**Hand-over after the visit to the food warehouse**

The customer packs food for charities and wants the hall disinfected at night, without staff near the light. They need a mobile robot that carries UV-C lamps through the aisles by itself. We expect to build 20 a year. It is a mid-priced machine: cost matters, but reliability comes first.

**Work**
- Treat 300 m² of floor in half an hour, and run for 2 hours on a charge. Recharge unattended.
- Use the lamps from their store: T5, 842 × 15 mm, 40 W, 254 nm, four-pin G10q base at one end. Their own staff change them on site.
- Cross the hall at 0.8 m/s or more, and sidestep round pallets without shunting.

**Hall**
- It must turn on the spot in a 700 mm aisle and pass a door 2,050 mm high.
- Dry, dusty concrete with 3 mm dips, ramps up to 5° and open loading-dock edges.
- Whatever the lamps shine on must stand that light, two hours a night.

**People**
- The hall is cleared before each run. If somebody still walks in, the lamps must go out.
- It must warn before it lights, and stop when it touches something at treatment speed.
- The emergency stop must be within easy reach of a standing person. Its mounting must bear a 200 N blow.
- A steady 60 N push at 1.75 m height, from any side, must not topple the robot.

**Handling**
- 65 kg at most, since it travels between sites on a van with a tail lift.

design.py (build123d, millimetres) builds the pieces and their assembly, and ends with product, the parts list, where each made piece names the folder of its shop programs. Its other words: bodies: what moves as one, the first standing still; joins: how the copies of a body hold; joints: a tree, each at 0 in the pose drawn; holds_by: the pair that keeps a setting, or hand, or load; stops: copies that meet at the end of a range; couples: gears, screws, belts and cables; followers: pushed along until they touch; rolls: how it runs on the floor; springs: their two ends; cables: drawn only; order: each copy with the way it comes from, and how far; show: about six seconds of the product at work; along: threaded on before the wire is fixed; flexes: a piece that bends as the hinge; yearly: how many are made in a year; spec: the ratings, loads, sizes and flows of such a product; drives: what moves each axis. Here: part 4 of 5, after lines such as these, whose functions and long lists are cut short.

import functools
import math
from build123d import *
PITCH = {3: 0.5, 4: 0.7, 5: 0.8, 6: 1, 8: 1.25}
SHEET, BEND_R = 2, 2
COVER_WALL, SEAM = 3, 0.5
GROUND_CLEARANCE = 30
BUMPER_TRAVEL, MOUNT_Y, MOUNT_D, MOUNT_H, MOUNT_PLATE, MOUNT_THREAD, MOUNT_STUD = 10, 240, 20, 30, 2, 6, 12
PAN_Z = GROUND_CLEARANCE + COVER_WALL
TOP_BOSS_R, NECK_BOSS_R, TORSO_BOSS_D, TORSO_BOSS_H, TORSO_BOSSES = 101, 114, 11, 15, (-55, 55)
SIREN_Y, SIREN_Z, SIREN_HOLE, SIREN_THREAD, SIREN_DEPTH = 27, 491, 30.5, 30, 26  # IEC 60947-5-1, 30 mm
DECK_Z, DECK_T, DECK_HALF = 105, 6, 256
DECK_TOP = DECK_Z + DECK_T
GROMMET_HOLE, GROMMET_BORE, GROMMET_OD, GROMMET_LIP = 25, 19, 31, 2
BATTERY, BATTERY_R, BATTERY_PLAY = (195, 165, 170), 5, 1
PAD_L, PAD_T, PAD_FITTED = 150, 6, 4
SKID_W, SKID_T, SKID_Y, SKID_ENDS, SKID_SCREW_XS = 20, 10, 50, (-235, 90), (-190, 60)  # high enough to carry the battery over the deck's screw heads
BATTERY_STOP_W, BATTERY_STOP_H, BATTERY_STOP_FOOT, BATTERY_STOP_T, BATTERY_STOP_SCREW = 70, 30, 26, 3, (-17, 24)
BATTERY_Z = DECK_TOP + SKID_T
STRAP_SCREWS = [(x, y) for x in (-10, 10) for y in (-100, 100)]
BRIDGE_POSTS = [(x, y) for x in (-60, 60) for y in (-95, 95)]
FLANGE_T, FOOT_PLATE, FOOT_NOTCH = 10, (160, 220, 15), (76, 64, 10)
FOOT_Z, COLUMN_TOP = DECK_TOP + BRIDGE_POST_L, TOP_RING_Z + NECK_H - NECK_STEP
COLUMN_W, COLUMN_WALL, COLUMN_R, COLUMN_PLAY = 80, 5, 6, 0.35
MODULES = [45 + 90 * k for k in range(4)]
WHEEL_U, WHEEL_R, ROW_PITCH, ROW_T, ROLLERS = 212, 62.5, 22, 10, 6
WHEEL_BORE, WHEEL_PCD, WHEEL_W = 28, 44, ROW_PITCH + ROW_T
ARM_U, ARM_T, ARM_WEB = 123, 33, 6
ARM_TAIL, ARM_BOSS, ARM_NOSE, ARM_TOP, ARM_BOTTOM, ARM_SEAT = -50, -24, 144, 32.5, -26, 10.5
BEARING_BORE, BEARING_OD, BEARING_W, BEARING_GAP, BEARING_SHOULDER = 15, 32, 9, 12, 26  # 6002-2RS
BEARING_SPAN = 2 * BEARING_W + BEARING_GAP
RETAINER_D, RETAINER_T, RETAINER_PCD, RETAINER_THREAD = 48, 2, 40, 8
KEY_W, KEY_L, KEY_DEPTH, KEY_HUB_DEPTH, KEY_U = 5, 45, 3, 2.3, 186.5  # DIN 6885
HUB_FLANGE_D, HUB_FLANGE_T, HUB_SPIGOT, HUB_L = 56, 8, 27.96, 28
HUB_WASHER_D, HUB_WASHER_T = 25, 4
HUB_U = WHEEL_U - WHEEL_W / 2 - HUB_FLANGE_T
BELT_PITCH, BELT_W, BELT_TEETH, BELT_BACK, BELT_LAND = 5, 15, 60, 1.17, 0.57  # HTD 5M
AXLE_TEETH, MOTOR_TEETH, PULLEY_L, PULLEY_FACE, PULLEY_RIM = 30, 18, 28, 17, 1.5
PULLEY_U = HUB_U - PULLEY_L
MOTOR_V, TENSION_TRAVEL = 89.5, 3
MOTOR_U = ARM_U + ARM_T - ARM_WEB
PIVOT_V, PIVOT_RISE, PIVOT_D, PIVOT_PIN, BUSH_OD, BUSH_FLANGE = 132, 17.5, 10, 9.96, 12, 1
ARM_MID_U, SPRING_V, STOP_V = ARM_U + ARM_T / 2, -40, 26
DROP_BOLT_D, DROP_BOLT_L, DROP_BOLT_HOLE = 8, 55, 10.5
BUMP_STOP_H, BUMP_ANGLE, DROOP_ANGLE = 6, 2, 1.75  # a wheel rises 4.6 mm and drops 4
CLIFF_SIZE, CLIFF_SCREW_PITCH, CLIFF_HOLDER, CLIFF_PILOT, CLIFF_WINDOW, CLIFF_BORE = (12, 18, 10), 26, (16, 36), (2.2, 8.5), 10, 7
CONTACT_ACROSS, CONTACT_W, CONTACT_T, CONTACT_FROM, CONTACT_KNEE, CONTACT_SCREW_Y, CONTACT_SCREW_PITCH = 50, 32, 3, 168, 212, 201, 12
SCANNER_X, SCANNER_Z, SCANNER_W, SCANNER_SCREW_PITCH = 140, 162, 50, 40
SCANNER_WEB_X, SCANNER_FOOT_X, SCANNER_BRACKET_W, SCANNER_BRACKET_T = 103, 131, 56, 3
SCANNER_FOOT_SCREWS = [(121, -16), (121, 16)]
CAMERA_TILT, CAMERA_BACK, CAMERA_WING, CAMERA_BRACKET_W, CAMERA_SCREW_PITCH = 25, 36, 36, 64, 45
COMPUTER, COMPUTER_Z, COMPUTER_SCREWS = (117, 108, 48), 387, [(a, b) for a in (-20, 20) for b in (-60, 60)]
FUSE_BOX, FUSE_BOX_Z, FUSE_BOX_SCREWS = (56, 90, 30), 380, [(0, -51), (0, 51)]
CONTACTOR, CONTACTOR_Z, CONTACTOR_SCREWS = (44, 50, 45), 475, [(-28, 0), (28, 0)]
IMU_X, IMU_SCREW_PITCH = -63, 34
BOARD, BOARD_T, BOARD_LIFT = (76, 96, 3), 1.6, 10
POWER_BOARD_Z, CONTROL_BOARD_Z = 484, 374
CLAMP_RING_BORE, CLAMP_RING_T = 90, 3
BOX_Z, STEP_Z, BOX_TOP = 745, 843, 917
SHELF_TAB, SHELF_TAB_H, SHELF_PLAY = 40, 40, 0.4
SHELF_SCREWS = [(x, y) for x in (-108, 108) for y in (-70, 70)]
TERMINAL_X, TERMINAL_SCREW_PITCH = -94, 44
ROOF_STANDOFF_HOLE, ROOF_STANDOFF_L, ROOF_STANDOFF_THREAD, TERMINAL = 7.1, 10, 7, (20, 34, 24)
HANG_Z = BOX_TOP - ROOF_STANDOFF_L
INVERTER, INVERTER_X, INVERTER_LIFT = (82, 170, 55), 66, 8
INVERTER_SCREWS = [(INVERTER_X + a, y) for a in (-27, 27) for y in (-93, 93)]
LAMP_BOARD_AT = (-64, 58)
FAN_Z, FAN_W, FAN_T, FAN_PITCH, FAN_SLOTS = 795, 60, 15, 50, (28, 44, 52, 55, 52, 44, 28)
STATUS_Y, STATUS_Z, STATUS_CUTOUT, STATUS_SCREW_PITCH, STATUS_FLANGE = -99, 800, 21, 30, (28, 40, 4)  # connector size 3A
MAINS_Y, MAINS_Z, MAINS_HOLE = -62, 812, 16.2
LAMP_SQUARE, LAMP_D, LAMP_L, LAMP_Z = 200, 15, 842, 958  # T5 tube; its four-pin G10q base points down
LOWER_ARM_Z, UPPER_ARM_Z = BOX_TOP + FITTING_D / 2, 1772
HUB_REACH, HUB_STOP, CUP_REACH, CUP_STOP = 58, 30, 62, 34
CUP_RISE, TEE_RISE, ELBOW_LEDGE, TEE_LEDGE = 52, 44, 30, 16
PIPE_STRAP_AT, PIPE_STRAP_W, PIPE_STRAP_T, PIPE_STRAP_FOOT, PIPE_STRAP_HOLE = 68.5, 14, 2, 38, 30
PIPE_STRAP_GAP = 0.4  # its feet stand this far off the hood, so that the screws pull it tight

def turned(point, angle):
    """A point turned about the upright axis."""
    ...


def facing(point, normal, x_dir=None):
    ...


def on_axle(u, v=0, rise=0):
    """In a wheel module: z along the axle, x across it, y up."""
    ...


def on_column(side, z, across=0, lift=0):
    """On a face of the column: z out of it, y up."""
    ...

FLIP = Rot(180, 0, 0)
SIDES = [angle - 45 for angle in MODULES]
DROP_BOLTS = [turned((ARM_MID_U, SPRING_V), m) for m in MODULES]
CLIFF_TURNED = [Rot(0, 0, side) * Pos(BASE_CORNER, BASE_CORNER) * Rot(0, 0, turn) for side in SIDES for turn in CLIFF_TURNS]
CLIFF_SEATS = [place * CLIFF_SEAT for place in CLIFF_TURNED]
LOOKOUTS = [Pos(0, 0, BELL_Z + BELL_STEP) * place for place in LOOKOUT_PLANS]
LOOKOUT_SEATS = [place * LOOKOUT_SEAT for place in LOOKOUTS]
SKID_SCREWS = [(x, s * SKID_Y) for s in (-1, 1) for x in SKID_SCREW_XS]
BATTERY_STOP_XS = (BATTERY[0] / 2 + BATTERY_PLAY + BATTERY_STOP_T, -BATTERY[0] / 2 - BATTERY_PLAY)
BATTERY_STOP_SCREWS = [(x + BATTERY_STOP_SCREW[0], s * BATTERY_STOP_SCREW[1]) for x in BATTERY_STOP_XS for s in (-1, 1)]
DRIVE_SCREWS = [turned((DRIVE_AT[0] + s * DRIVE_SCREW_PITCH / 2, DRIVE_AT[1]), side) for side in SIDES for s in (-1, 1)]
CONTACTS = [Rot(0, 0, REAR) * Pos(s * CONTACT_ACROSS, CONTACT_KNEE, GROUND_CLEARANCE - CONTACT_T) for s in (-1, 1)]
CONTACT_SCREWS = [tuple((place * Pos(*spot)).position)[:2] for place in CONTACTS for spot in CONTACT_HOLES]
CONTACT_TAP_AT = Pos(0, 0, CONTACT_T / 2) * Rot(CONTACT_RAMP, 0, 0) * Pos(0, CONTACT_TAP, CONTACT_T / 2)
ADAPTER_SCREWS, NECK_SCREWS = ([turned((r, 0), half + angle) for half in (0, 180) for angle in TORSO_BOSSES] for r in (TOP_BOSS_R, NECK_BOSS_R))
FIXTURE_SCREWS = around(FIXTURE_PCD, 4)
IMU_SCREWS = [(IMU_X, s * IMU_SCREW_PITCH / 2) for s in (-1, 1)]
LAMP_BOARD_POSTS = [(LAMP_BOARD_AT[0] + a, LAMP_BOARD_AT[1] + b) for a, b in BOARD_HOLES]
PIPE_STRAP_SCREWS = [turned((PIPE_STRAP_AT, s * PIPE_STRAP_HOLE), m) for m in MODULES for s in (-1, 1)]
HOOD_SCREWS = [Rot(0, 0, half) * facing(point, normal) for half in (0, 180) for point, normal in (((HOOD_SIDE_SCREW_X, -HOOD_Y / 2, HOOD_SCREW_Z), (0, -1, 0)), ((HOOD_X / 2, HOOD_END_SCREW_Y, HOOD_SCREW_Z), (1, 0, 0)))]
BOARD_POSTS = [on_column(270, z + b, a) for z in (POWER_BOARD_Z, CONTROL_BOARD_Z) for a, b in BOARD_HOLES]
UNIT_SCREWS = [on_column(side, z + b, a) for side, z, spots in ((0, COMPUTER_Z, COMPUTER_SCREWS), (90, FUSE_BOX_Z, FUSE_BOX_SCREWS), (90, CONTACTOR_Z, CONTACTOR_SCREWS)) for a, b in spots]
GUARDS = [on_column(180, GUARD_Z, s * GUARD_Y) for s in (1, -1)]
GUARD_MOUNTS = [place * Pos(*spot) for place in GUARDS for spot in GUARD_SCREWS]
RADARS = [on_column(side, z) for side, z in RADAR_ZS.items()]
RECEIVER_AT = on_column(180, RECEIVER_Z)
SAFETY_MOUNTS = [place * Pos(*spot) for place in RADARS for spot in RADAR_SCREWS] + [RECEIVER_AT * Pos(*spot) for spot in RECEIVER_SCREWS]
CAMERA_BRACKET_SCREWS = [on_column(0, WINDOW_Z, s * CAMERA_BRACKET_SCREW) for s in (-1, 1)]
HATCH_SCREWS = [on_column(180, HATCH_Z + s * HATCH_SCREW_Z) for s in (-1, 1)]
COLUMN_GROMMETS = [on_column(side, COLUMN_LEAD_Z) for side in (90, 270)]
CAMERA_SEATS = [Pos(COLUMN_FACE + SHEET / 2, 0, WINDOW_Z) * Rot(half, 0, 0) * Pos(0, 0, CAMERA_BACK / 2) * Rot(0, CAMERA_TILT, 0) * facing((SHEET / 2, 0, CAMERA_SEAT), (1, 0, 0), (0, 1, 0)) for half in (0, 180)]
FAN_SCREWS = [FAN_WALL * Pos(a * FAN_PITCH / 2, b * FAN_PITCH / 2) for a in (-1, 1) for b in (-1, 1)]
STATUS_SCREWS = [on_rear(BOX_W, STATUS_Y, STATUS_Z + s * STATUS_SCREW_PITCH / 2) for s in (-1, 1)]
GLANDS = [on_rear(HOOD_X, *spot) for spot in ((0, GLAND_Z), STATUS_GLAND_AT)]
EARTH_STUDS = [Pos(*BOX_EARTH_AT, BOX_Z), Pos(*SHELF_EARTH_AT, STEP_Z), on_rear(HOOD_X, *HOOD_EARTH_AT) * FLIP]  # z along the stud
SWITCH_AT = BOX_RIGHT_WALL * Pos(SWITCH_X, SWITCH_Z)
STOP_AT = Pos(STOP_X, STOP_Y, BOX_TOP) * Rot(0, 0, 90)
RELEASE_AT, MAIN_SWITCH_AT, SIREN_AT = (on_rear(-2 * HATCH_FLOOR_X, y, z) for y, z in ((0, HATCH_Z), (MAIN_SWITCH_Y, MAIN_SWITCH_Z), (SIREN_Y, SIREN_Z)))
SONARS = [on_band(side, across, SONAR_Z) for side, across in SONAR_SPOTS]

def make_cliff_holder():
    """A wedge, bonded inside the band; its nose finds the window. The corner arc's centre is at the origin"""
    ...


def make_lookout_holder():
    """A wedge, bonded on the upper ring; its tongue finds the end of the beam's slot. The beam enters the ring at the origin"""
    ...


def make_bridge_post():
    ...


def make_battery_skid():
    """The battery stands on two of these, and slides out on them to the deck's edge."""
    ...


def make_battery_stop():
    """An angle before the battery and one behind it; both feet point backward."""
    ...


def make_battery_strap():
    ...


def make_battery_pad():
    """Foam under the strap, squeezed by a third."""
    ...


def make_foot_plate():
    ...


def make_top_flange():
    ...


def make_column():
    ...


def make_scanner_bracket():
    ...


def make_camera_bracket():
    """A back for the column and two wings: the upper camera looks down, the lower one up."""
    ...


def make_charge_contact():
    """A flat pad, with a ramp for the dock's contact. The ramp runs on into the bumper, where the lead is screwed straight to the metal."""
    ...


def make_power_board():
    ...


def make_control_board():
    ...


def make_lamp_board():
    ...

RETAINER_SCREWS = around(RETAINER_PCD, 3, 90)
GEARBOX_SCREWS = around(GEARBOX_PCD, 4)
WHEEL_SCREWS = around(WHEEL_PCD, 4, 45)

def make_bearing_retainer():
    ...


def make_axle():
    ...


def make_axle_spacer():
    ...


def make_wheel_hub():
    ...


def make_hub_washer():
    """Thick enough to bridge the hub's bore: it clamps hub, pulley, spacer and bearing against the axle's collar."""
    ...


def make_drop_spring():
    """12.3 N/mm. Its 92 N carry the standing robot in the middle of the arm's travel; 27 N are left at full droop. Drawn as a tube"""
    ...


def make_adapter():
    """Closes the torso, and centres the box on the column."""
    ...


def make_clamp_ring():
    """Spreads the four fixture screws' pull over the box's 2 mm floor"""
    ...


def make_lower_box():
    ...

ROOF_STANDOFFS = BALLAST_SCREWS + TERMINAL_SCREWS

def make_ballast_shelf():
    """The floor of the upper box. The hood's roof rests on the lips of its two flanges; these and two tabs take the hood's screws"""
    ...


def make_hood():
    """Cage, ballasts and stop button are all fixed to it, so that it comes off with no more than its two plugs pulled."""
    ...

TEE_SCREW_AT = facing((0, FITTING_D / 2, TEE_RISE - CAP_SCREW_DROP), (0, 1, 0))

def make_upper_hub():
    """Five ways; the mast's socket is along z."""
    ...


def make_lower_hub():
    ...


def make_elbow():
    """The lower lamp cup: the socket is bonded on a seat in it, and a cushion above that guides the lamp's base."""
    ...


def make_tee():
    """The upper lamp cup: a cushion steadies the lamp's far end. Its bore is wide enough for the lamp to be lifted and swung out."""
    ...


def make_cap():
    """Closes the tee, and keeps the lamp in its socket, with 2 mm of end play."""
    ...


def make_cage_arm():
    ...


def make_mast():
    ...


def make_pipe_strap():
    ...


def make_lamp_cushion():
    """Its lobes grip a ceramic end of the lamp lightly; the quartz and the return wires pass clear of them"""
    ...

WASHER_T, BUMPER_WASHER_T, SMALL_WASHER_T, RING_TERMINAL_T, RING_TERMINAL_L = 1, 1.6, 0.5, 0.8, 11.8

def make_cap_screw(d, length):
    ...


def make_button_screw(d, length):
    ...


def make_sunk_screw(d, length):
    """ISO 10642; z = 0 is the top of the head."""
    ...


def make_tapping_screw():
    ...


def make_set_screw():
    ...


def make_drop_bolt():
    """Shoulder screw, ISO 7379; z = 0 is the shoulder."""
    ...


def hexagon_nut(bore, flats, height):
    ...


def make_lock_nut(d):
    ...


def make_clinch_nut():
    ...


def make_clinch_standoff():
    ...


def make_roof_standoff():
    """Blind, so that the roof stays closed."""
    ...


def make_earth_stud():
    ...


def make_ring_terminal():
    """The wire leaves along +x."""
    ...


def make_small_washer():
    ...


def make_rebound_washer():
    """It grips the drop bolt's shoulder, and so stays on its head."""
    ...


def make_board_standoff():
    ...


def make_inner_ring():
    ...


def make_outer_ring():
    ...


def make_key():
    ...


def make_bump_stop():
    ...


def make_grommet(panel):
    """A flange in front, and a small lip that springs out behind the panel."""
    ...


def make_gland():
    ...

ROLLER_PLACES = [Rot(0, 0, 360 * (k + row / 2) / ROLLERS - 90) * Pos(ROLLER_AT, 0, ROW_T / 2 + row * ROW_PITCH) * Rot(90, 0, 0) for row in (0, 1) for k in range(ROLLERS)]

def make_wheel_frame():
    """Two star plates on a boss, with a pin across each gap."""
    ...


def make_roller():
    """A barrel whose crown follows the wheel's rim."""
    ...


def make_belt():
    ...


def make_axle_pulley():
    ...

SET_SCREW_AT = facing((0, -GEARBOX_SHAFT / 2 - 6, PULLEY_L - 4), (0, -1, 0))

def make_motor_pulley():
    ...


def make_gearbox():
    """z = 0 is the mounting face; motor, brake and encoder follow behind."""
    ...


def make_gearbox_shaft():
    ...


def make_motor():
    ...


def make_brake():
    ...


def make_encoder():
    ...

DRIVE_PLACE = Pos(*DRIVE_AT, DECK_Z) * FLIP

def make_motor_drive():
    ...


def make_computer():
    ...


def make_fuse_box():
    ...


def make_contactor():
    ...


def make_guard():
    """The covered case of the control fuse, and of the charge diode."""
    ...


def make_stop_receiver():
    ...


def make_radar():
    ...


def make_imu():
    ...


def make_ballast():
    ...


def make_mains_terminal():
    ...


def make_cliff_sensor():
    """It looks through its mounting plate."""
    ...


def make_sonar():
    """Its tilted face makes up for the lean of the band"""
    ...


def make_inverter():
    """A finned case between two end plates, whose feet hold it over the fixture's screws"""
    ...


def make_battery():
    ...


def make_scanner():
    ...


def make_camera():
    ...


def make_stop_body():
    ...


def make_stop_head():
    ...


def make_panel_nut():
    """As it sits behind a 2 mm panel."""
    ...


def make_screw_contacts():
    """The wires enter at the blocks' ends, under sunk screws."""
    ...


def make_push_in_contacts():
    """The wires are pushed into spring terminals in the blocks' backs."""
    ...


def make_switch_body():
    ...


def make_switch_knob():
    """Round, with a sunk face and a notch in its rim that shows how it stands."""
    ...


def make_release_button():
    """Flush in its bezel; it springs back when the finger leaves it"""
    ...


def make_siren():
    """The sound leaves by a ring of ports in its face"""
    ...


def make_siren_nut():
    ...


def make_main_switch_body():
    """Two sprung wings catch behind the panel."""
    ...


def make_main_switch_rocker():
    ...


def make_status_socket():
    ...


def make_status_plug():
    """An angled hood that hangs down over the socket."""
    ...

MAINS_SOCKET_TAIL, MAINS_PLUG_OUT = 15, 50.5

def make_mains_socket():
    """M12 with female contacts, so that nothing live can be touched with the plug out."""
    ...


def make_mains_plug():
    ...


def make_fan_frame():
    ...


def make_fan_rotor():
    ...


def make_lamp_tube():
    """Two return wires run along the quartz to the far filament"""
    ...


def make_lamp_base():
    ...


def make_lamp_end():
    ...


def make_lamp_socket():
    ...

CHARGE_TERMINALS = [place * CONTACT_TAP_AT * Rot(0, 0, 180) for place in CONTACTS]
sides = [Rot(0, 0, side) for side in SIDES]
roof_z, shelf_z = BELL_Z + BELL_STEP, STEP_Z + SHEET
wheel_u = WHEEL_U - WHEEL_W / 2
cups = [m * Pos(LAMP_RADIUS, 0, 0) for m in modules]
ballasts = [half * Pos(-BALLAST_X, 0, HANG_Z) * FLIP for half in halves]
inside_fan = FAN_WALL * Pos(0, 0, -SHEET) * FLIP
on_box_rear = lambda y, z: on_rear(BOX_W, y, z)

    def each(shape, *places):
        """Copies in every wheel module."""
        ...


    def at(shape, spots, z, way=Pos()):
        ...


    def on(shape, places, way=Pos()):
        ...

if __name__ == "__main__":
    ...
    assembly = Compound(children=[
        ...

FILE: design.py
        *each(make_drop_spring(), Pos(ARM_MID_U, SPRING_V, WHEEL_R + ARM_SEAT)),  # Drop spring
        *at(make_drop_bolt(), DROP_BOLTS, DECK_Z, FLIP),  # Drop bolt
        *at(make_rebound_washer(), DROP_BOLTS, DECK_Z - DROP_BOLT_L),  # Rebound washer
        *each(make_bump_stop(), Pos(ARM_MID_U, STOP_V, DECK_Z)),  # Bump stop
        *each(make_axle(), on_axle(ARM_U)),  # Axle
        *each(make_inner_ring(), on_axle(ARM_U), on_axle(ARM_U + BEARING_SPAN - BEARING_W)),  # Bearing inner ring
        *each(make_outer_ring(), on_axle(ARM_U), on_axle(ARM_U + BEARING_SPAN - BEARING_W)),  # Bearing outer ring
        *each(make_bearing_retainer(), on_axle(ARM_U - RETAINER_T)),  # Bearing retainer
        *each(make_button_screw(3, 8), *[on_axle(ARM_U - RETAINER_T, *p) * FLIP for p in RETAINER_SCREWS]),  # Retainer screw
        *each(make_axle_spacer(), on_axle(ARM_U + BEARING_SPAN)),  # Axle spacer
        *each(make_key(), on_axle(KEY_U, BEARING_BORE / 2 - KEY_DEPTH)),  # Key
        *each(make_axle_pulley(), on_axle(PULLEY_U)),  # Axle pulley
        *each(make_wheel_hub(), on_axle(HUB_U)),  # Wheel hub

        *each(make_hub_washer(), on_axle(HUB_U + HUB_L)),  # Hub washer
        *each(make_cap_screw(6, 16), on_axle(HUB_U + HUB_L + HUB_WASHER_T)),  # Hub screw
        *each(make_wheel_frame(), on_axle(wheel_u)),  # Omni wheel
        *each(make_roller(), *[on_axle(wheel_u) * place for place in ROLLER_PLACES]),  # Roller
        *each(make_cap_screw(5, 40), *[on_axle(wheel_u + WHEEL_W, *p) for p in WHEEL_SCREWS]),  # Wheel screw
        *each(make_gearbox(), on_axle(MOTOR_U, MOTOR_V)),  # Gearbox
        *each(make_gearbox_shaft(), on_axle(MOTOR_U, MOTOR_V)),  # Gearbox shaft
        *each(make_motor(), on_axle(MOTOR_U, MOTOR_V)),  # Motor
        *each(make_brake(), on_axle(MOTOR_U, MOTOR_V)),  # Brake
        *each(make_encoder(), on_axle(MOTOR_U, MOTOR_V)),  # Encoder
        *each(make_button_screw(5, 12), *[on_axle(ARM_U + ARM_T, MOTOR_V) * Pos(*p) for p in GEARBOX_SCREWS]),  # Gearbox screw
        *each(make_motor_pulley(), on_axle(PULLEY_U, MOTOR_V)),  # Motor pulley
        *each(make_set_screw(), on_axle(PULLEY_U, MOTOR_V) * SET_SCREW_AT),  # Pulley set screw
        *each(make_belt(), on_axle(PULLEY_U + PULLEY_RIM + (PULLEY_FACE - BELT_W) / 2)),  # Belt
        *on(make_motor_drive(), sides, DRIVE_PLACE),  # Motor drive
        *at(make_cap_screw(4, 8), DRIVE_SCREWS, DECK_Z - SHEET, FLIP),  # Drive screw
        *on(make_cliff_holder(), CLIFF_TURNED),  # Cliff holder
        *on(make_lookout_holder(), LOOKOUTS),  # Lookout holder
        *on(make_cliff_sensor(), CLIFF_SEATS + LOOKOUT_SEATS),  # Cliff sensor
        *on(make_tapping_screw(), [seat * Pos(0, s * CLIFF_SCREW_PITCH / 2, SHEET) for seat in CLIFF_SEATS + LOOKOUT_SEATS for s in (-1, 1)]),  # Cliff screw
        *on(make_sonar(), SONARS),  # Sonar
        *on(make_charge_contact(), CONTACTS),  # Charge contact
        *at(make_sunk_screw(3, 12), CONTACT_SCREWS, GROUND_CLEARANCE - CONTACT_T, FLIP),  # Contact screw
        *at(make_small_washer(), CONTACT_SCREWS, PAN_Z),  # Contact washer
        *at(make_lock_nut(3), CONTACT_SCREWS, PAN_Z + SMALL_WASHER_T),  # Contact nut
        *on(make_ring_terminal(), CHARGE_TERMINALS),  # Charge terminal
        *on(make_button_screw(4, 6), CHARGE_TERMINALS, Pos(0, 0, RING_TERMINAL_T)),  # Terminal screw

        *at(make_battery_skid(), [(0, -SKID_Y), (0, SKID_Y)], DECK_TOP),  # Battery skid
        *at(make_sunk_screw(4, 16), SKID_SCREWS, BATTERY_Z),  # Skid screw
        *at(make_battery_stop(), [(x, 0) for x in BATTERY_STOP_XS], DECK_TOP),  # Battery stop
        *at(make_button_screw(5, 10), BATTERY_STOP_SCREWS, DECK_TOP + BATTERY_STOP_T),  # Battery stop screw
        Pos(0, 0, BATTERY_Z) * make_battery(),  # Battery-1
        Pos(0, 0, DECK_TOP) * make_battery_strap(),  # Battery strap-1
        Pos(0, 0, BATTERY_Z + BATTERY[2] + PAD_FITTED - PAD_T) * make_battery_pad(),  # Battery pad-1
        *at(make_cap_screw(5, 10), STRAP_SCREWS, DECK_TOP + SHEET),  # Strap screw
        Pos(0, 0, DECK_TOP) * make_scanner_bracket(),  # Scanner bracket-1
        *at(make_button_screw(4, 12), SCANNER_FOOT_SCREWS, DECK_Z, FLIP),  # Bracket screw
        Pos(SCANNER_X, 0, SCANNER_Z) * make_scanner(),  # Laser scanner-1
        *at(make_button_screw(3, 8), [(SCANNER_X, s * SCANNER_SCREW_PITCH / 2) for s in (-1, 1)], SCANNER_Z - SCANNER_BRACKET_T, FLIP),  # Scanner screw
        *at(make_bridge_post(), BRIDGE_POSTS, DECK_TOP),  # Bridge post
        *at(make_cap_screw(8, 25), BRIDGE_POSTS, DECK_Z, FLIP),  # Bridge screw
        *at(make_cap_screw(8, 25), BRIDGE_POSTS, FOOT_Z + FLANGE_T),  # Bridge screw
        Pos(0, 0, FOOT_Z) * make_foot_plate(),  # Foot plate-1
        Pos() * make_column(),  # Column-1
        Pos(0, 0, COLUMN_TOP - FLANGE_T) * make_top_flange(),  # Top flange-1
        *on(make_grommet(COLUMN_WALL), COLUMN_GROMMETS),  # Column grommet
        Pos(IMU_X, 0, FOOT_Z + FLANGE_T) * make_imu(),  # Inertial unit-1
        *at(make_cap_screw(4, 10), IMU_SCREWS, FOOT_Z + FLANGE_T + SHEET),  # Inertial screw
        on_column(0, COMPUTER_Z) * make_computer(),  # Computer-1
        on_column(90, FUSE_BOX_Z) * make_fuse_box(),  # Fuse box-1
        on_column(90, CONTACTOR_Z) * make_contactor(),  # Contactor-1
        GUARDS[0] * make_guard(),  # Control fuse-1
        GUARDS[1] * make_guard(),  # Charge diode-1
        RECEIVER_AT * make_stop_receiver(),  # Stop receiver-1
        *on(make_radar(), RADARS),  # Motion sensor
        *on(make_button_screw(4, 8), UNIT_SCREWS + CAMERA_BRACKET_SCREWS + GUARD_MOUNTS + SAFETY_MOUNTS, Pos(0, 0, SHEET)),  # Column screw
        *on(make_board_standoff(), BOARD_POSTS),  # Board standoff
        on_column(270, POWER_BOARD_Z, 0, BOARD_LIFT) * make_power_board(),  # Power board-1
        on_column(270, CONTROL_BOARD_Z, 0, BOARD_LIFT) * make_control_board(),  # Control board-1
        *on(make_button_screw(3, 6), BOARD_POSTS + [Pos(*p, BOX_Z) for p in LAMP_BOARD_POSTS], Pos(0, 0, BOARD_LIFT + BOARD_T)),  # Board screw
        Pos() * make_camera_bracket(),  # Camera bracket-1
        *on(make_camera(), CAMERA_SEATS),  # Depth camera
        *on(make_button_screw(3, 6), [seat * Pos(s * CAMERA_SCREW_PITCH / 2, 0, -SHEET) for seat in CAMERA_SEATS for s in (-1, 1)], FLIP),  # Camera screw
        *on(make_cap_screw(4, 10), HATCH_SCREWS, Pos(0, 0, 4)),  # Hatch screw
        RELEASE_AT * make_switch_body(),  # Release switch body-1
        RELEASE_AT * make_release_button(),  # Release switch knob-1
        RELEASE_AT * Pos(0, 0, SHEET - COVER_WALL) * make_panel_nut(),  # Release switch nut-1
        RELEASE_AT * make_screw_contacts(),  # Release switch contacts-1
        MAIN_SWITCH_AT * make_main_switch_body(),  # Main switch body-1
        MAIN_SWITCH_AT * make_main_switch_rocker(),  # Main switch rocker-1
        SIREN_AT * make_siren(),  # Siren-1
        SIREN_AT * Pos(0, 0, -COVER_WALL) * make_siren_nut(),  # Siren nut-1

        Pos(0, 0, COLUMN_TOP) * make_adapter(),  # Adapter-1
        *at(make_cap_screw(4, 20), ADAPTER_SCREWS, COLUMN_TOP - TORSO_BOSS_H, FLIP),  # Adapter screw
        Pos() * make_lower_box(),  # Lower box-1
        Pos(0, 0, BOX_Z + SHEET) * make_clamp_ring(),  # Clamp ring-1
        *at(make_button_screw(6, 30), FIXTURE_SCREWS, BOX_Z + SHEET + CLAMP_RING_T),  # Fixture screw
        Pos() * make_ballast_shelf(),  # Ballast shelf-1
        Pos() * make_hood(),  # Hood-1
        *at(make_clinch_nut(), INVERTER_SCREWS, BOX_Z, FLIP),  # Box clinch nut
        *at(make_clinch_nut(), SHELF_SCREWS, STEP_Z - SHEET, FLIP),  # Box clinch nut
        *on(make_clinch_nut(), HOOD_SCREWS, Pos(0, 0, -2 * SHEET - SHELF_PLAY) * FLIP),  # Shelf clinch nut
        *at(make_clinch_nut(), PIPE_STRAP_SCREWS, BOX_TOP - SHEET, FLIP),  # Hood clinch nut
        *at(make_clinch_nut(), SCANNER_FOOT_SCREWS, DECK_TOP + SCANNER_BRACKET_T),  # Bracket clinch nut
        *at(make_clinch_standoff(), LAMP_BOARD_POSTS, BOX_Z),  # Clinch standoff
        Pos(*LAMP_BOARD_AT, BOX_Z + BOARD_LIFT) * make_lamp_board(),  # Lamp board-1
        Pos(INVERTER_X, 0, BOX_Z + SHEET) * make_inverter(),  # Inverter-1
        *at(make_button_screw(4, 8), INVERTER_SCREWS, BOX_Z + 2 * SHEET),  # Inverter screw
        *at(make_button_screw(4, 8), SHELF_SCREWS, shelf_z),  # Shelf screw
        *at(make_roof_standoff(), ROOF_STANDOFFS, BOX_TOP, FLIP),  # Roof standoff
        *on(make_ballast(), ballasts),  # Ballast
        Pos(TERMINAL_X, 0, HANG_Z) * FLIP * make_mains_terminal(),  # Mains terminal-1
        *at(make_button_screw(4, 8), ROOF_STANDOFFS, HANG_Z - SHEET, FLIP),  # Ballast screw
        *on(make_earth_stud(), EARTH_STUDS),  # Earth stud
        *on(make_ring_terminal(), EARTH_STUDS, Pos(0, 0, SHEET)),  # Earth terminal
        *on(make_lock_nut(4), EARTH_STUDS, Pos(0, 0, SHEET + RING_TERMINAL_T)),  # Earth nut
        *on(make_button_screw(4, 8), HOOD_SCREWS),  # Hood screw
        inside_fan * make_fan_frame(),  # Fan frame-1
        inside_fan * make_fan_rotor(),  # Fan rotor-1
        *on(make_button_screw(4, 25), FAN_SCREWS),  # Fan screw
        *on(make_lock_nut(4), FAN_SCREWS, Pos(0, 0, -SHEET - FAN_T) * FLIP),  # Fan nut
        SWITCH_AT * make_switch_body(),  # Enable switch body-1
        SWITCH_AT * make_switch_knob(),  # Enable switch knob-1
        SWITCH_AT * make_panel_nut(),  # Enable switch nut-1
        SWITCH_AT * Rot(0, 0, 90) * make_push_in_contacts(),  # Enable switch contacts-1
        STOP_AT * make_stop_body(),  # Stop button body-1
        STOP_AT * make_stop_head(),  # Stop button head-1
        STOP_AT * make_panel_nut(),  # Stop button nut-1
        STOP_AT * make_push_in_contacts(),  # Stop button contacts-1
        on_box_rear(STATUS_Y, STATUS_Z) * make_status_socket(),  # Status socket-1
        on_box_rear(STATUS_Y, STATUS_Z) * make_status_plug(),  # Status plug-1
        *on(make_button_screw(3, 10), STATUS_SCREWS, Pos(0, 0, SHEET)),  # Socket screw
        *on(make_lock_nut(3), STATUS_SCREWS, Pos(0, 0, -SHEET) * FLIP),  # Socket nut
        on_box_rear(MAINS_Y, MAINS_Z) * make_mains_socket(),  # Ballast socket-1
        on_box_rear(MAINS_Y, MAINS_Z) * Pos(0, 0, -SHEET) * FLIP * hexagon_nut(16, 19, 3),  # Ballast socket nut-1
        on_box_rear(MAINS_Y, MAINS_Z) * make_mains_plug(),  # Ballast plug-1
        *on(make_gland(), GLANDS),  # Cable gland
        *on(hexagon_nut(12, 18, 6), GLANDS, Pos(0, 0, -SHEET) * FLIP),  # Gland nut

        Pos(0, 0, LOWER_ARM_Z) * Rot(0, 0, MODULES[0]) * make_lower_hub(),  # Lower hub-1
        Pos(0, 0, UPPER_ARM_Z) * Rot(0, 0, MODULES[0]) * FLIP * make_upper_hub(),  # Upper hub-1
        Pos(0, 0, LOWER_ARM_Z + HUB_STOP) * make_mast(),  # Mast-1
        *each(make_cage_arm(), *[facing((HUB_STOP, 0, z), (1, 0, 0)) for z in (LOWER_ARM_Z, UPPER_ARM_Z)]),  # Cage arm
        *on(make_elbow(), cups, Pos(0, 0, LOWER_ARM_Z)),  # Elbow
        *on(make_tee(), cups, Pos(0, 0, UPPER_ARM_Z)),  # Tee
        *on(make_cap(), cups, Pos(0, 0, UPPER_ARM_Z + TEE_RISE)),  # Cap
        *on(make_button_screw(3, 10), cups, Pos(0, 0, UPPER_ARM_Z) * TEE_SCREW_AT),  # Cap screw
        *each(make_pipe_strap(), Pos(PIPE_STRAP_AT, 0, BOX_TOP + PIPE_STRAP_GAP)),  # Pipe strap
        *at(make_cap_screw(4, 8), PIPE_STRAP_SCREWS, BOX_TOP + PIPE_STRAP_GAP + PIPE_STRAP_T),  # Pipe strap screw
        *on(make_lamp_cushion(), cups, Pos(0, 0, LOWER_ARM_Z + ELBOW_LEDGE)),  # Cushion
        *on(make_lamp_cushion(), cups, Pos(0, 0, UPPER_ARM_Z + TEE_LEDGE)),  # Cushion
        *on(make_lamp_tube(), cups, Pos(0, 0, LAMP_Z)),  # Lamp
        *on(make_lamp_base(), cups, Pos(0, 0, LAMP_Z)),  # Lamp base
        *on(make_lamp_end(), cups, Pos(0, 0, LAMP_Z + LAMP_L) * FLIP),  # Lamp end
        *on(make_lamp_socket(), cups, Pos(0, 0, LAMP_Z)),  # Lamp socket
    ])


# ---------------------------------------------------------------- Product


def made(name, material, finish, **more):
    return {name: {"folder": name.lower().replace(" ", "_").replace("-", "_"), "material": material, "finish": finish, **more}}


def standard(size, *names, finish="zinc steel"):
    return {name: {"bought": size, "finish": finish} for name in names}


def unit(description, *parts):
    """The parts of one bought unit: name, material, finish, grams, and threads if it has any."""
    return {name: {"bought": description, "material": material, "finish": finish, "grams": grams, **({"threads": threads} if threads else {})} for name, material, finish, grams, *threads in parts}


def grommet(name, panel):
    return unit(f"rubber grommet for a {GROMMET_HOLE} mm hole, {GROMMET_HOLE} x {GROMMET_BORE}, {panel} mm panel", (name, "rubber", "black rubber", 4))


def thread(d, start, end, spot=(0, 0), male=False, pitch=None):
    return {"male": male, "d": d, "pitch": pitch or PITCH[d], "from": [*spot, start], "to": [*spot, end]}


def copies(name, *numbers):
    return [f"{name}-{n}" for n in numbers]


def run_of(name, count, block=0):
    """The copies of a block of that many, such as one wheel module's."""
    return copies(name, *range(block * count + 1, (block + 1) * count + 1))


def put(names, way=None, travel=40, turn=0):
    step = {"put": [names] if isinstance(names, str) else names}
    return {**step, "from": list(turned(way, turn)), "travel": travel} if way else step


def put_along(names, *moves):
    """The moves lead from the place outward."""
    return {"put": [names] if isinstance(names, str) else names, "path": [list(move) for move in moves]}


def put_each(names, ways, travel=40):
    return [put(name, tuple(way), travel) for name, way in zip(names, ways)]


def normals(places, sign=1):
    return [Plane(place).z_dir * sign for place in places]


def group(name, *steps):
    return {"group": name, "steps": list(steps)}


ABOVE, BELOW, FRONT, BACK, LEFT, RIGHT = (0, 0, 1), (0, 0, -1), (1, 0, 0), (-1, 0, 0), (0, 1, 0), (0, -1, 0)
OUT_OF_BOX = (0, 0, 110)


def module_steps(k):
    """One wheel module, built on the bench and hung under the deck."""
    n, m = k + 1, MODULES[k]
    one = lambda name: f"{name}-{n}"
    out, back = (lambda names, travel=40: put(names, FRONT, travel, m)), (lambda names, travel=40: put(names, BACK, travel, m))
    inner, outer, bushes, lugs = (run_of(name, 2, k) for name in ("Bearing inner ring", "Bearing outer ring", "Pivot bush", "Pivot lug"))
    return [
        group(f"module {n}",
              put(one("Swing arm")), back(bushes[0], 15), out(bushes[1], 15),
              group(f"spindle {n}", put(one("Axle")), back([inner[0], outer[0]], 15), out([inner[1], outer[1]], 80)),
              back(f"@spindle {n}", 100), back(one("Bearing retainer"), 10), back(run_of("Retainer screw", 3, k), 15),
              back([one(part) for part in ("Gearbox", "Gearbox shaft", "Motor", "Brake", "Encoder")], 75), out(run_of("Gearbox screw", 4, k), 45),
              out(one("Axle spacer"), 70), put(one("Key"), LEFT, 8, m),
              # Both pulleys have flanges: the belt is laid round them first, and all three slide on together.
              group(f"belt drive {n}", put([one("Axle pulley"), one("Motor pulley")]), {"put": [one("Belt")], "in_place": "wound"}),
              out(f"@belt drive {n}", 60), put(one("Pulley set screw"), BELOW, 15),
              out(one("Wheel hub")), out(one("Hub washer"), 10), out(one("Hub screw"), 25),
              out([one("Omni wheel"), *run_of("Roller", 2 * ROLLERS, k)], 45), out(run_of("Wheel screw", 4, k), 50),
              back(lugs[0], 15), out(lugs[1], 15), out(one("Pivot pin"), 75), put(one("Pin clip"), BELOW, 20),
              put(one("Drop spring"), ABOVE)),
        put(f"@module {n}", BELOW, 110), put(run_of("Lug screw", 4, k), ABOVE, 25),
        group(f"drop bolt {n}", put(one("Drop bolt")), put(one("Rebound washer"), ABOVE, 70)), put(f"@drop bolt {n}", BELOW, 120)]


def bump_steps(k):
    """One bracket with its switch and its rubber mount."""
    n, side = k + 1, SIDES[k]
    return [
        group(f"bump bracket {n}", put(f"Bump bracket-{n}"), put_along(run_of("Bump clinch nut", 2, k), (0, 0, -5), turned((0, -30, 0), side)),
              put([f"Mount {part}-{n}" for part in ("upper plate", "rubber", "lower plate")], BELOW, 20), put_along(f"Mount nut-{n}", (0, 0, 12), turned((0, -30, 0), side)),
              put([f"Bump switch body-{n}", f"Bump switch plunger-{n}"], LEFT, 30, side)),
        put(f"@bump bracket {n}", BELOW, 90), put(run_of("Bump bracket screw", 2, k), ABOVE, 20)]


def bumper_steps():
    looks, ramp = normals(CLIFF_SEATS), tuple(normals(CHARGE_TERMINALS)[0])
    cliffs = [step for k, way in enumerate(looks) for step in (put(f"Cliff holder-{k + 1}", tuple(way), 45), put(f"Cliff sensor-{k + 1}", tuple(way), 45), put(run_of("Cliff screw", 2, k), tuple(way), 45))]
    return group("bumper", put("Bumper-1"), *cliffs, *put_each(run_of("Sonar", len(SONARS)), normals(SONARS), 30),
                 put(run_of("Charge contact", 2), tuple(-v for v in Plane(CONTACTS[0] * CONTACT_TAP_AT).y_dir), 60), put(run_of("Contact screw", 4), BELOW, 15),
                 put(run_of("Contact washer", 4), ABOVE, 70), put(run_of("Contact nut", 4), ABOVE, 70), put(run_of("Charge terminal", 2), ramp, 70), put(run_of("Terminal screw", 2), ramp, 70))


def lookout_steps(k):
    """A far cliff sensor is screwed to its holder, which is then bonded on the upper ring."""
    n, way = len(CLIFF_SEATS) + k, tuple(normals(LOOKOUT_SEATS)[k])
    return [group(f"lookout {k + 1}", put(f"Lookout holder-{k + 1}"), put(f"Cliff sensor-{n + 1}", way, 15), put(run_of("Cliff screw", 2, n), way, 25)), put(f"@lookout {k + 1}", ABOVE, 10)]


def bell_steps(k, name):
    """One half of the bell; rails and magnets go in from its seam."""
    seam = (BACK, FRONT)[k]
    return group(name.lower(), put(f"{name}-1"), put([f"Left rail-{k + 1}", f"Right rail-{k + 1}"], seam, 20), put(run_of("Magnet", 4, k), seam, 10))


def earth_steps(n):
    way = tuple(normals(EARTH_STUDS)[n - 1])
    return [put(f"Earth stud-{n}", tuple(-v for v in way), 12), put(f"Earth terminal-{n}", way, 110 if n == 1 else 12), put(f"Earth nut-{n}", way, 110 if n == 1 else 12)]


def spider_steps(name, hub, cups, row):
    steps = [put(hub)]
    for k, m in enumerate(MODULES):
        steps += [put(f"Cage arm-{2 * k + row}", FRONT, 35, m), put(cups[k], FRONT, 35, m)]
    return group(name, *steps)


def cage_steps():
    """Each socket is bonded into its loose elbow. Its lead goes through the loose arm and out of the hub's collar, led by a finger in the mast's open socket; then the joints are bonded."""
    elbows = [group(f"wired elbow {n}", put(f"Elbow-{n}"), put(f"Lamp socket-{n}", ABOVE, 55)) for n in range(1, 5)]
    return group("cage", *elbows, spider_steps("lower spider", "Lower hub-1", [f"@{elbow['group']}" for elbow in elbows], 1), put("@lower spider"), put("Mast-1", ABOVE),
                 spider_steps("upper spider", "Upper hub-1", run_of("Tee", 4), 2), put("@upper spider", ABOVE))


def module_joints(k):
    n, m = k + 1, MODULES[k]
    axis, module = turned(FRONT, m), Rot(0, 0, m)
    hinge = lambda name, on, place, axis=axis, **more: {"name": name, "type": "hinge", "on": on, "moves": name, "at": tuple((module * place).position), "axis": axis, **more}
    rollers = [on_axle(WHEEL_U - WHEEL_W / 2) * place for place in ROLLER_PLACES]
    return [
        hinge(f"arm {n}", "frame", on_axle(ARM_MID_U, PIVOT_V, PIVOT_RISE), range=[-BUMP_ANGLE, DROOP_ANGLE]),  # up over a bump, down into a dip
        hinge(f"wheel {n}", f"arm {n}", on_axle(WHEEL_U)),
        hinge(f"gearbox {n}", f"arm {n}", on_axle(MOTOR_U, MOTOR_V)),
        *[hinge(f"roller {n}.{j + 1}", f"wheel {n}", place, tuple(Plane(module * place).z_dir)) for j, place in enumerate(rollers)]]

def module_bodies(k):
    n = k + 1
    parts = lambda *kinds: [copy for name, count in kinds for copy in run_of(name, count, k)]
    return {
        f"arm {n}": parts(("Swing arm", 1), ("Pivot bush", 2), ("Bearing outer ring", 2), ("Bearing retainer", 1), ("Retainer screw", 3), ("Gearbox", 1), ("Motor", 1), ("Brake", 1), ("Encoder", 1), ("Gearbox screw", 4), ("Belt", 1)),
        f"wheel {n}": parts(("Axle", 1), ("Bearing inner ring", 2), ("Axle spacer", 1), ("Key", 1), ("Axle pulley", 1), ("Wheel hub", 1), ("Hub washer", 1), ("Hub screw", 1), ("Omni wheel", 1), ("Wheel screw", 4)),
        f"gearbox {n}": parts(("Gearbox shaft", 1), ("Motor pulley", 1), ("Pulley set screw", 1)),
        **{f"roller {n}.{j + 1}": [copy] for j, copy in enumerate(run_of("Roller", 2 * ROLLERS, k))}}


def pairs(firsts, seconds, how):
    return [[a, b, how] for a, b in zip(firsts, seconds * len(firsts) if len(seconds) == 1 else seconds)]


def twice(name):
    return copies(name, 1, 1, 2, 2, 3, 3, 4, 4)


ALUMINIUM, SHEET_ALUMINIUM, EXTRUDED, FREE_CUTTING = "aluminium 6061-T6", "aluminium 5052-H32", "aluminium 6063-T6", "free-cutting steel 11SMnPb30"
GREY, BLACK, GLOSS_BLACK, CAGE_BLACK, BLUE_BLACK, SILVER = "#454542 paint", "#1d1e22 paint", "#0f1119 paint", "#0f1119 anodised", "#101a30 anodised", "#d9d9e0 paint"
GEARMOTOR = "brushless planetary gear motor 52 mm, 24 V 100 W 3000 rpm, 12:1, with spring-applied brake 0.15 N m and 1000-line encoder"
FOUR = range(4)

product = {
    "name": "UV-C disinfection robot",
    "yearly": 20,
    "pieces": {
        **made("Deck", "mild steel S235", "zinc steel"), **made("Bumper", "ABS", "#19191b plastic"), **made("Skirt", "ABS", GREY),
        **made("Lower ring", "ABS", SILVER), **made("Upper ring", "ABS", SILVER), **made("Slot core", "PA12", BLACK),
        **made("Front bell", "ABS", GREY), **made("Rear bell", "ABS", GREY), **made("Hatch", "PA12", GREY),
        **made("Left rail", "PA12", "grey plastic"), **made("Right rail", "PA12", "grey plastic"),
        **made("Neck ring", ALUMINIUM, "aluminium"), **made("Top ring", ALUMINIUM, "aluminium"), **made("Front torso", "PA12", GLOSS_BLACK), **made("Rear torso", "PA12", GLOSS_BLACK),
        **made("Sensor pane", "acrylic", "#2a1418 clear"),  # dark, and clear to infrared
        **made("Cover post", ALUMINIUM, "aluminium"), **made("Bridge post", ALUMINIUM, "aluminium"),
        **made("Swing arm", ALUMINIUM, "aluminium"), **made("Pivot lug", ALUMINIUM, "aluminium"), **made("Pivot pin", "stainless steel 303", "stainless steel"),
        **made("Drop spring", "spring steel", "steel"), **made("Axle", "steel C45", "blackened steel"), **made("Axle spacer", "stainless steel 303", "stainless steel"),
        **made("Bearing retainer", "stainless steel 304", "stainless steel"), **made("Wheel hub", ALUMINIUM, "aluminium"), **made("Hub washer", "stainless steel 304", "stainless steel"),
        **made("Battery stop", SHEET_ALUMINIUM, "aluminium"), **made("Battery strap", "mild steel S235", "zinc steel"), **made("Battery pad", "foam", "black rubber"),
        **made("Scanner bracket", SHEET_ALUMINIUM, "aluminium"), **made("Camera bracket", SHEET_ALUMINIUM, "aluminium"),
        **made("Foot plate", ALUMINIUM, "aluminium"), **made("Column", ALUMINIUM, "aluminium"), **made("Top flange", ALUMINIUM, "aluminium"),
        **made("Charge contact", "copper", "nickel"),
        **made("Power board", "FR4", "green"), **made("Control board", "FR4", "green"), **made("Lamp board", "FR4", "green"),
        **made("Adapter", ALUMINIUM, "black anodised"), **made("Clamp ring", "stainless steel 304", "stainless steel"),
        **made("Lower box", SHEET_ALUMINIUM, BLACK), **made("Ballast shelf", SHEET_ALUMINIUM, "aluminium"), **made("Hood", SHEET_ALUMINIUM, BLACK),
        # The cage is of metal, which UV-C does not age, and its sockets shade the glue. The black is electrolytic, since a dye would fade.
        **made("Lower hub", ALUMINIUM, CAGE_BLACK), **made("Upper hub", ALUMINIUM, CAGE_BLACK), **made("Elbow", ALUMINIUM, CAGE_BLACK), **made("Tee", ALUMINIUM, CAGE_BLACK),
        **made("Cap", ALUMINIUM, CAGE_BLACK), **made("Mast", EXTRUDED, BLUE_BLACK), **made("Cage arm", EXTRUDED, BLUE_BLACK),
        **made("Pipe strap", "stainless steel 304", "stainless steel"), **made("Cushion", "silicone", "black rubber"),
        **made("Battery skid", "acetal (POM)", "black plastic"), **made("Skirt rest", SHEET_ALUMINIUM, "aluminium"),
        **made("Bump bracket", "mild steel S235", "zinc steel"), **made("Cliff holder", "PA12", "black plastic"),
        **made("Stop post", ALUMINIUM, "aluminium"), **made("Lookout holder", "PA12", "black plastic"),
        **made("Anti-tip post", FREE_CUTTING, "blackened steel"), **made("Anti-tip shoe", FREE_CUTTING, "blackened steel"),

        **standard("ISO7380 M3x6", "Board screw", "Camera screw"), **standard("ISO7380 M3x8", "Retainer screw", "Scanner screw"),
        **standard("ISO7380 M3x10", "Cap screw", "Socket screw"), **standard("ISO7380 M4x8", "Column screw", "Inverter screw", "Shelf screw", "Ballast screw", "Hood screw"),
        **standard("ISO7380 M4x12", "Bump bracket screw", "Bracket screw", "Neck screw"), **standard("ISO7380 M4x25", "Fan screw"), **standard("ISO7380 M6x30", "Fixture screw"),
        **standard("ISO7380 M6x10", "Bumper screw"), **standard("ISO7380 M5x10", "Battery stop screw"), **standard("ISO7380 M5x12", "Gearbox screw"),
        **standard("ISO7380 M5x16", "Post screw"), **standard("ISO7380 M5x20", "Rest post screw"), **standard("ISO7380 M4x6", "Terminal screw"),
        **standard("ISO10642 M3x12", "Contact screw"), **standard("ISO10642 M4x16", "Skid screw"), **standard("ISO10642 M8x25", "Shoe screw, thread lock"),
        **standard("TAPPING 2.9x9.5", "Cliff screw"), **standard("ISO7089 M3", "Contact washer"),
        **standard("ISO4762 M4x20", "Adapter screw"), **standard("ISO4762 M4x8", "Drive screw", "Pipe strap screw"), **standard("ISO4762 M4x10", "Inertial screw", "Hatch screw"),
        **standard("ISO4762 M5x10", "Strap screw"), **standard("ISO4762 M5x16", "Lug screw"), **standard("ISO4762 M5x40", "Wheel screw"), **standard("ISO4762 M5x60", "Ring screw"),
        **standard("ISO4762 M6x16", "Hub screw"), **standard("ISO4762 M6x20", "Stop post screw"), **standard("ISO4762 M8x25", "Bridge screw", "Anti-tip post screw, thread lock"), **standard("ISO4026 M4x6", "Pulley set screw"),
        **standard("ISO10511 M3", "Contact nut", "Socket nut"), **standard("ISO10511 M4", "Fan nut", "Earth nut"), **standard("ISO7040 M6", "Mount nut"), **standard("ISO4035 M12x1.5", "Gland nut"),
        **standard("CLINCH M4", "Box clinch nut", "Shelf clinch nut", "Hood clinch nut", "Bracket clinch nut", "Bump clinch nut"), **standard("STANDOFF M3x10", "Clinch standoff"),
        **standard("INSERT M4x8", "Torso insert", finish="brass"), **standard("DIN6799 8", "Pin clip"), **standard("GLAND M12", "Cable gland", finish="black plastic"),
        **standard("BEARING 6002", "Bearing inner ring", "Bearing outer ring", finish="steel"), **standard("FOOT 20x6", "Bump stop", finish="black rubber"),
        **standard("STUD M4x10", "Earth stud"), **standard("MAGNET 6x3", "Magnet", finish="nickel"),  # north out in the left rails, south out in the right
        **unit("large or penny washer ISO7093 M5, 15 x 1, zinc steel", ("Cover washer", "steel", "zinc steel", 1.2)),
        **unit("large or penny washer ISO7093 M6, 18 x 1.6, zinc steel", ("Bumper washer", "steel", "zinc steel", 2.8)),
        **unit("crimp ring terminal M4, uninsulated, 1.5-2.5 mm2", ("Earth terminal", "copper, tinned", "tin", 0.7)),
        **unit("crimp ring terminal M4, uninsulated, 2.5 mm2, 27 A", ("Charge terminal", "copper, tinned", "tin", 0.7)),
        **unit("knurled thumb screw M5 x 12, with collar, head 20 x 11.5", ("Thumb screw", "stainless steel 303", "stainless steel", 15.7, thread(5, 0, -12, male=True))),
        **unit("self-clinching standoff M4 x 10, blind, steel", ("Roof standoff", "zinc steel", "zinc steel", 2.6, thread(4, ROOF_STANDOFF_L, ROOF_STANDOFF_L - ROOF_STANDOFF_THREAD))),
        **unit("polyurethane washer 7.9 x 16 x 2, 90 Shore A", ("Rebound washer", "polyurethane 90A", "amber rubber", 0.4)),
        **unit("rubber buffer mount 20 x 30 M6, stud 12 mm and tapped hole, 40 Shore A", ("Mount upper plate", "zinc steel", "zinc steel", 7, thread(6, MOUNT_H, MOUNT_H + MOUNT_STUD, male=True)),
               ("Mount rubber", "rubber", "black rubber", 8), ("Mount lower plate", "zinc steel", "zinc steel", 7, thread(6, 0, MOUNT_THREAD))),
        **unit("parallel key DIN6885 A 5 x 5 x 45, steel C45", ("Key", "steel C45", "bright steel", 8.6)),
        **unit("shoulder screw 8 x 55, M6, ISO 7379, 12.9", ("Drop bolt", "alloy steel 42CrMo4", "blackened steel", 29, thread(6, 0, -11, male=True))),
        **unit("flanged plain bush 10 x 12 x 10, flange 18, plastic", ("Pivot bush", "filled pa6 with solid lubricant", "dark grey plastic", 0.7)),
        **unit("male-female hexagon standoff M3 x 10 + 6, 5.5 across flats, brass", ("Board standoff", "brass", "brass", 2.2, thread(3, 0, -6, male=True), thread(3, BOARD_LIFT, BOARD_LIFT - 6))),
        **grommet("Deck grommet", DECK_T), **grommet("Column grommet", COLUMN_WALL),

        **unit("double-row omni wheel 125 mm, 12 non-marking rollers on bushes, 60 kg", ("Omni wheel", ALUMINIUM, "aluminium", 450), ("Roller", "polyurethane 90A", "dark grey rubber", 14)),
        **unit(GEARMOTOR, ("Gearbox", "steel", "steel", 680, *[thread(5, 0, -10, p) for p in GEARBOX_SCREWS]), ("Gearbox shaft", "steel C45", "steel", 47),
               ("Motor", "steel", "black paint", 720), ("Brake", "steel", "zinc steel", 130), ("Encoder", "PA6-GF30", "black plastic", 60)),
        **unit("timing pulley HTD 5M, 30 teeth, 15 mm belt, bore 15, keyway", ("Axle pulley", ALUMINIUM, "aluminium", 91)),
        **unit("timing pulley HTD 5M, 18 teeth, 15 mm belt, bore 12, keyway", ("Motor pulley", "steel C45", "blackened steel", 88, {**thread(4, 0, 0), "from": tuple(SET_SCREW_AT.position), "to": tuple((SET_SCREW_AT * Pos(0, 0, -6)).position)})),
        **unit("timing belt round-tooth 5 mm, 15 wide, endless, 300 long, 60 teeth", ("Belt", "rubber", "black rubber", 15)),
        **unit("brushless servo controller 24 V, 6 A rated, 15 A peak, CAN, safe torque off, brake output with release input, encoder input", ("Motor drive", "aluminium", "blue paint", 140)),
        **unit("LiFePO4 battery 25.6 V 30 Ah, with handle, protection board, thermistor and 50 A fuse", ("Battery", "ABS", "#2b4a78 plastic", 8200)),
        **unit("DC contactor 50 A, 100 A for a minute, with mirror contact, coil 24 V 3 W", ("Contactor", "PBT-GF30", "black plastic", 190)),
        **unit("blade fuse box, 6 ways with negative bus, 32 V 100 A", ("Fuse box", "PBT-GF30", "black plastic", 160)),
        **unit("covered holder with a 5 A mini blade fuse, 32 V", ("Control fuse", "PBT-GF30", "black plastic", 15)),
        **unit("ideal diode module 40 V 30 A, cased, with a 15 A mini blade fuse", ("Charge diode", "PBT-GF30", "black plastic", 25)),
        **unit("fanless computer with Wi-Fi, 9 to 36 V, 25 W", ("Computer", "aluminium", "dark grey paint", 950)),
        **unit("laser scanner 270 degrees, 10 m, 10 to 30 V, 4 W", ("Laser scanner", "PC", "black plastic", 130, *[thread(3, 0, 6, (0, s * SCANNER_SCREW_PITCH / 2)) for s in (-1, 1)])),
        **unit("stereo depth camera, USB 5 V 2 W", ("Depth camera", "aluminium", "aluminium", 75, *[thread(3, 0, 5, (s * CAMERA_SCREW_PITCH / 2, 0)) for s in (-1, 1)])),
        **unit("inertial sensor, 9 axes, 5 V", ("Inertial unit", "aluminium", "orange paint", 20)),
        **unit("time-of-flight distance sensor 20 to 1000 mm, 2 degree beam, 100 Hz, CAN, 5 V", ("Cliff sensor", "ABS", "black plastic", 5)),
        **unit("ultrasonic distance sensor 19 mm, snap-in, 0.1 to 2.5 m, 100 degrees wide, CAN, 5 V", ("Sonar", "PBT-GF30", "black plastic", 12)),
        **unit("snap-in plunger switch 12 mm, 2 NC with positive opening, opens after 1.5 of 11 mm, 24 V 1 A", ("Bump switch body", "pa6", "black plastic", 4), ("Bump switch plunger", "acetal (POM)", "white plastic", 0.8)),
        **unit("radar presence sensor 60 GHz FMCW for mounting behind plastic, 120 degrees, moving persons to 10 m and breathing to 6 m, CAN, 2 contacts that close while clear, 12 to 30 V 1 W", ("Motion sensor", "ABS", "white plastic", 22)),
        **unit("radio stop receiver with two-channel safety relay, inputs for a stop button and a bumper, 3 outputs 6 A, feedback loop, with handset and door transmitters, 12 to 30 V 2 W", ("Stop receiver", "PC", "yellow plastic", 180)),
        **unit("panel buzzer 30 mm, piezo, pulsed tone, 100 dB(A) at 1 m, 12 to 30 V 1 W", ("Siren", "pa6", "black plastic", 28, thread(SIREN_THREAD, -14, 0, male=True, pitch=1.5)),
               ("Siren nut", "pa6", "black plastic", 3, thread(SIREN_THREAD, -6, 0, pitch=1.5))),
        **unit("side-lit LED strip, RGB, 5 V 2 W, self-adhesive", ("LED strip", "silicone", "#cfc8ff plastic", 8)),
        **unit("emergency stop button 22 mm, 40 mm head, twist release, 2 NC, push-in terminals", ("Stop button body", "pa6", "yellow plastic", 14, thread(22, -13, -0.5, male=True, pitch=1.5)), ("Stop button head", "pa6", "red plastic", 14),
               ("Stop button nut", "pa6", "grey plastic", 4, thread(22, -8, -2, pitch=1.5)), ("Stop button contacts", "pa6", "grey plastic", 28)),
        **unit("panel selector switch 22 mm, round knob, 2 positions, maintained, 2 NO, push-in terminals", ("Enable switch body", "zinc", "chrome", 40, thread(22, -13, 0, male=True, pitch=1.5)), ("Enable switch knob", "pa6", "black plastic", 10),
               ("Enable switch nut", "pa6", "grey plastic", 4, thread(22, -8, -2, pitch=1.5)), ("Enable switch contacts", "pa6", "grey plastic", 28)),
        **unit("panel push button switch 22 mm, flush, momentary with spring return, 1 NO + 1 NC", ("Release switch body", "zinc", "chrome", 40, thread(22, -13, 0, male=True, pitch=1.5)), ("Release switch knob", "pa6", "black plastic", 2),
               ("Release switch nut", "pa6", "grey plastic", 4, thread(22, -8, -2, pitch=1.5)), ("Release switch contacts", "pa6", "grey plastic", 28)),
        **unit("round snap-in rocker switch 20 mm, on-off, 10 A 32 V DC", ("Main switch body", "pa6", "black plastic", 4), ("Main switch rocker", "PC", "black plastic", 2)),
        **unit("sine inverter 24 V to 120 V, 300 W, isolated, with overload and heat cut-out", ("Inverter", "aluminium", "blue paint", 950)),
        **unit("electronic ballast 120 V for two 40 W germicidal lamps, 425 mA, with lamp-failure contact", ("Ballast", "steel", "white paint", 340)),
        **unit("terminal block, 3 ways, covered, 450 V 24 A", ("Mains terminal", "PA6 V0", "white plastic", 18)),
        **unit("axial fan 60 x 60 x 15, 24 V 2 W, 28 m3/h", ("Fan frame", "PBT-GF30", "black plastic", 24), ("Fan rotor", "PBT-GF30", "dark grey plastic", 17)),
        **unit("rectangular connector size 3A, 8 pins, panel base with latched angled hood", ("Status socket", "PC", "black plastic", 15), ("Status plug", "PC", "black plastic", 28)),
        **unit("circular connector M12 S, 2 pins and leading earth, female, panel, front mount, 630 V, 12 A",
               ("Ballast socket", "brass", "nickel", 20, thread(16, -MAINS_SOCKET_TAIL, 0, male=True, pitch=1.5), thread(12, -5, 4, pitch=1)), ("Ballast socket nut", "brass", "nickel", 2.8, thread(16, 0, 3, pitch=1.5))),
        **unit("circular cable plug M12 S, 2 pins and leading earth, straight, metal shell, 630 V, 12 A", ("Ballast plug", "zinc", "nickel", 45, thread(12, -4.5, 4, male=True, pitch=1))),
        **unit("germicidal UV-C lamp T5, 842 x 15, 40 W, 254 nm, four-pin base G10q", ("Lamp", "glass", "#b8f4ff plastic", 85), ("Lamp base", "ceramic", "white plastic", 14), ("Lamp end", "ceramic", "white plastic", 9)),
        **unit("lamp socket G10q, ceramic, with potted leads, reinforced insulation, 600 V 2 A", ("Lamp socket", "ceramic", "white plastic", 18)),
    },
    "bodies": {"frame": ["Deck-1"], **{name: parts for k in FOUR for name, parts in module_bodies(k).items()},
               "mount": ["Mount rubber-1"],
               "bumper": ["Bumper-1", *[copy for name, count in (("Mount lower plate", 4), ("Bumper washer", 4), ("Bumper screw", 4), ("Cliff holder", 8), ("Cliff sensor", 8), ("Cliff screw", 16), ("Sonar", len(SONARS)), ("Charge contact", 2),
                                                                 ("Contact screw", 4), ("Contact washer", 4), ("Contact nut", 4), ("Charge terminal", 2), ("Terminal screw", 2)) for copy in run_of(name, count)]],
               **{f"bump switch {k + 1}": [f"Bump switch plunger-{k + 1}"] for k in FOUR},
               "fan": ["Fan rotor-1"], "stop button": ["Stop button head-1"], "enable switch": ["Enable switch knob-1"], "brake release": ["Release switch knob-1"], "main switch": ["Main switch rocker-1"]},
    # Each screw without a lock nut that goes into metal gets medium threadlocker. That cracks ABS and polycarbonate,
    # so the bumper, ring, terminal and scanner screws go in dry, with a nylon patch on the thread.
    "joins": [
        ["Column-1", "Foot plate-1", "weld"], ["Column-1", "Top flange-1", "weld"],  # TIG fillets
        *pairs(run_of("Bearing inner ring", 8), twice("Axle"), "press"), *pairs(run_of("Pivot bush", 8), twice("Swing arm"), "press"), *pairs(run_of("Rebound washer", 4), run_of("Drop bolt", 4), "press"),
        *pairs(run_of("Box clinch nut", 8), ["Lower box-1"], "press"), *pairs(run_of("Clinch standoff", 4), ["Lower box-1"], "press"),
        *pairs(run_of("Shelf clinch nut", 4), ["Ballast shelf-1"], "press"), *pairs(run_of("Hood clinch nut", 8) + run_of("Roof standoff", 6), ["Hood-1"], "press"),
        *pairs(run_of("Bump clinch nut", 8), twice("Bump bracket"), "press"), *pairs(run_of("Bump switch body", 4), run_of("Bump bracket", 4), "snap"),
        *pairs(run_of("Cliff holder", 8), ["Bumper-1"], "glue"), *pairs(run_of("Lookout holder", 2), ["Upper ring-1"], "glue"), *pairs(run_of("Sonar", len(SONARS)), ["Bumper-1"], "snap"),
        *pairs(run_of("Bracket clinch nut", 2), ["Scanner bracket-1"], "press"), *pairs(run_of("Earth stud", 3), ["Lower box-1", "Ballast shelf-1", "Hood-1"], "press"),
        *pairs(run_of("Torso insert", 2), ["Front torso-1"], "press"), *pairs(run_of("Torso insert", 2, 1), ["Rear torso-1"], "press"),  # knurled and melted in
        *[join for rail in ("Left rail", "Right rail") for join in pairs(run_of(rail, 2), ["Front bell-1", "Rear bell-1"], "glue")],  # methacrylate
        *pairs(run_of("Magnet", 8), [f"{side} rail-{n}" for n in (1, 2) for side in ("Left", "Left", "Right", "Right")], "glue"),
        *pairs(run_of("Magnet", 4), copies("Magnet", 7, 8, 5, 6), "magnet"), ["Battery pad-1", "Battery strap-1", "glue"],
        *pairs(run_of("Bump stop", 4), ["Deck-1"], "glue"), *pairs(run_of("LED strip", 2), ["Slot core-1"], "glue"), ["Sensor pane-1", "Front torso-1", "glue"],
        *pairs(copies("Cage arm", 1, 3, 5, 7), ["Lower hub-1"], "glue"), *pairs(copies("Cage arm", 1, 3, 5, 7), run_of("Elbow", 4), "glue"),  # epoxy, in a jig
        *pairs(copies("Cage arm", 2, 4, 6, 8), ["Upper hub-1"], "glue"), *pairs(copies("Cage arm", 2, 4, 6, 8), run_of("Tee", 4), "glue"),
        ["Mast-1", "Lower hub-1", "glue"], ["Mast-1", "Upper hub-1", "glue"],
        *pairs(run_of("Cushion", 8), run_of("Elbow", 4) + run_of("Tee", 4), "press"), *pairs(run_of("Lamp base", 4) + run_of("Lamp end", 4), run_of("Cushion", 8), "press"),
        *pairs(run_of("Lamp base", 4) + run_of("Lamp end", 4), run_of("Lamp", 4) * 2, "glue"),  # cemented as sold
        *pairs(run_of("Lamp socket", 4), run_of("Elbow", 4), "glue"),
        *pairs(run_of("Lamp socket", 4), run_of("Lamp base", 4), "press"),  # spring contacts grip the pins
        ["Status plug-1", "Status socket-1", "press"],  # a lever latch holds it
        ["Main switch body-1", "Hatch-1", "snap"],
    ],
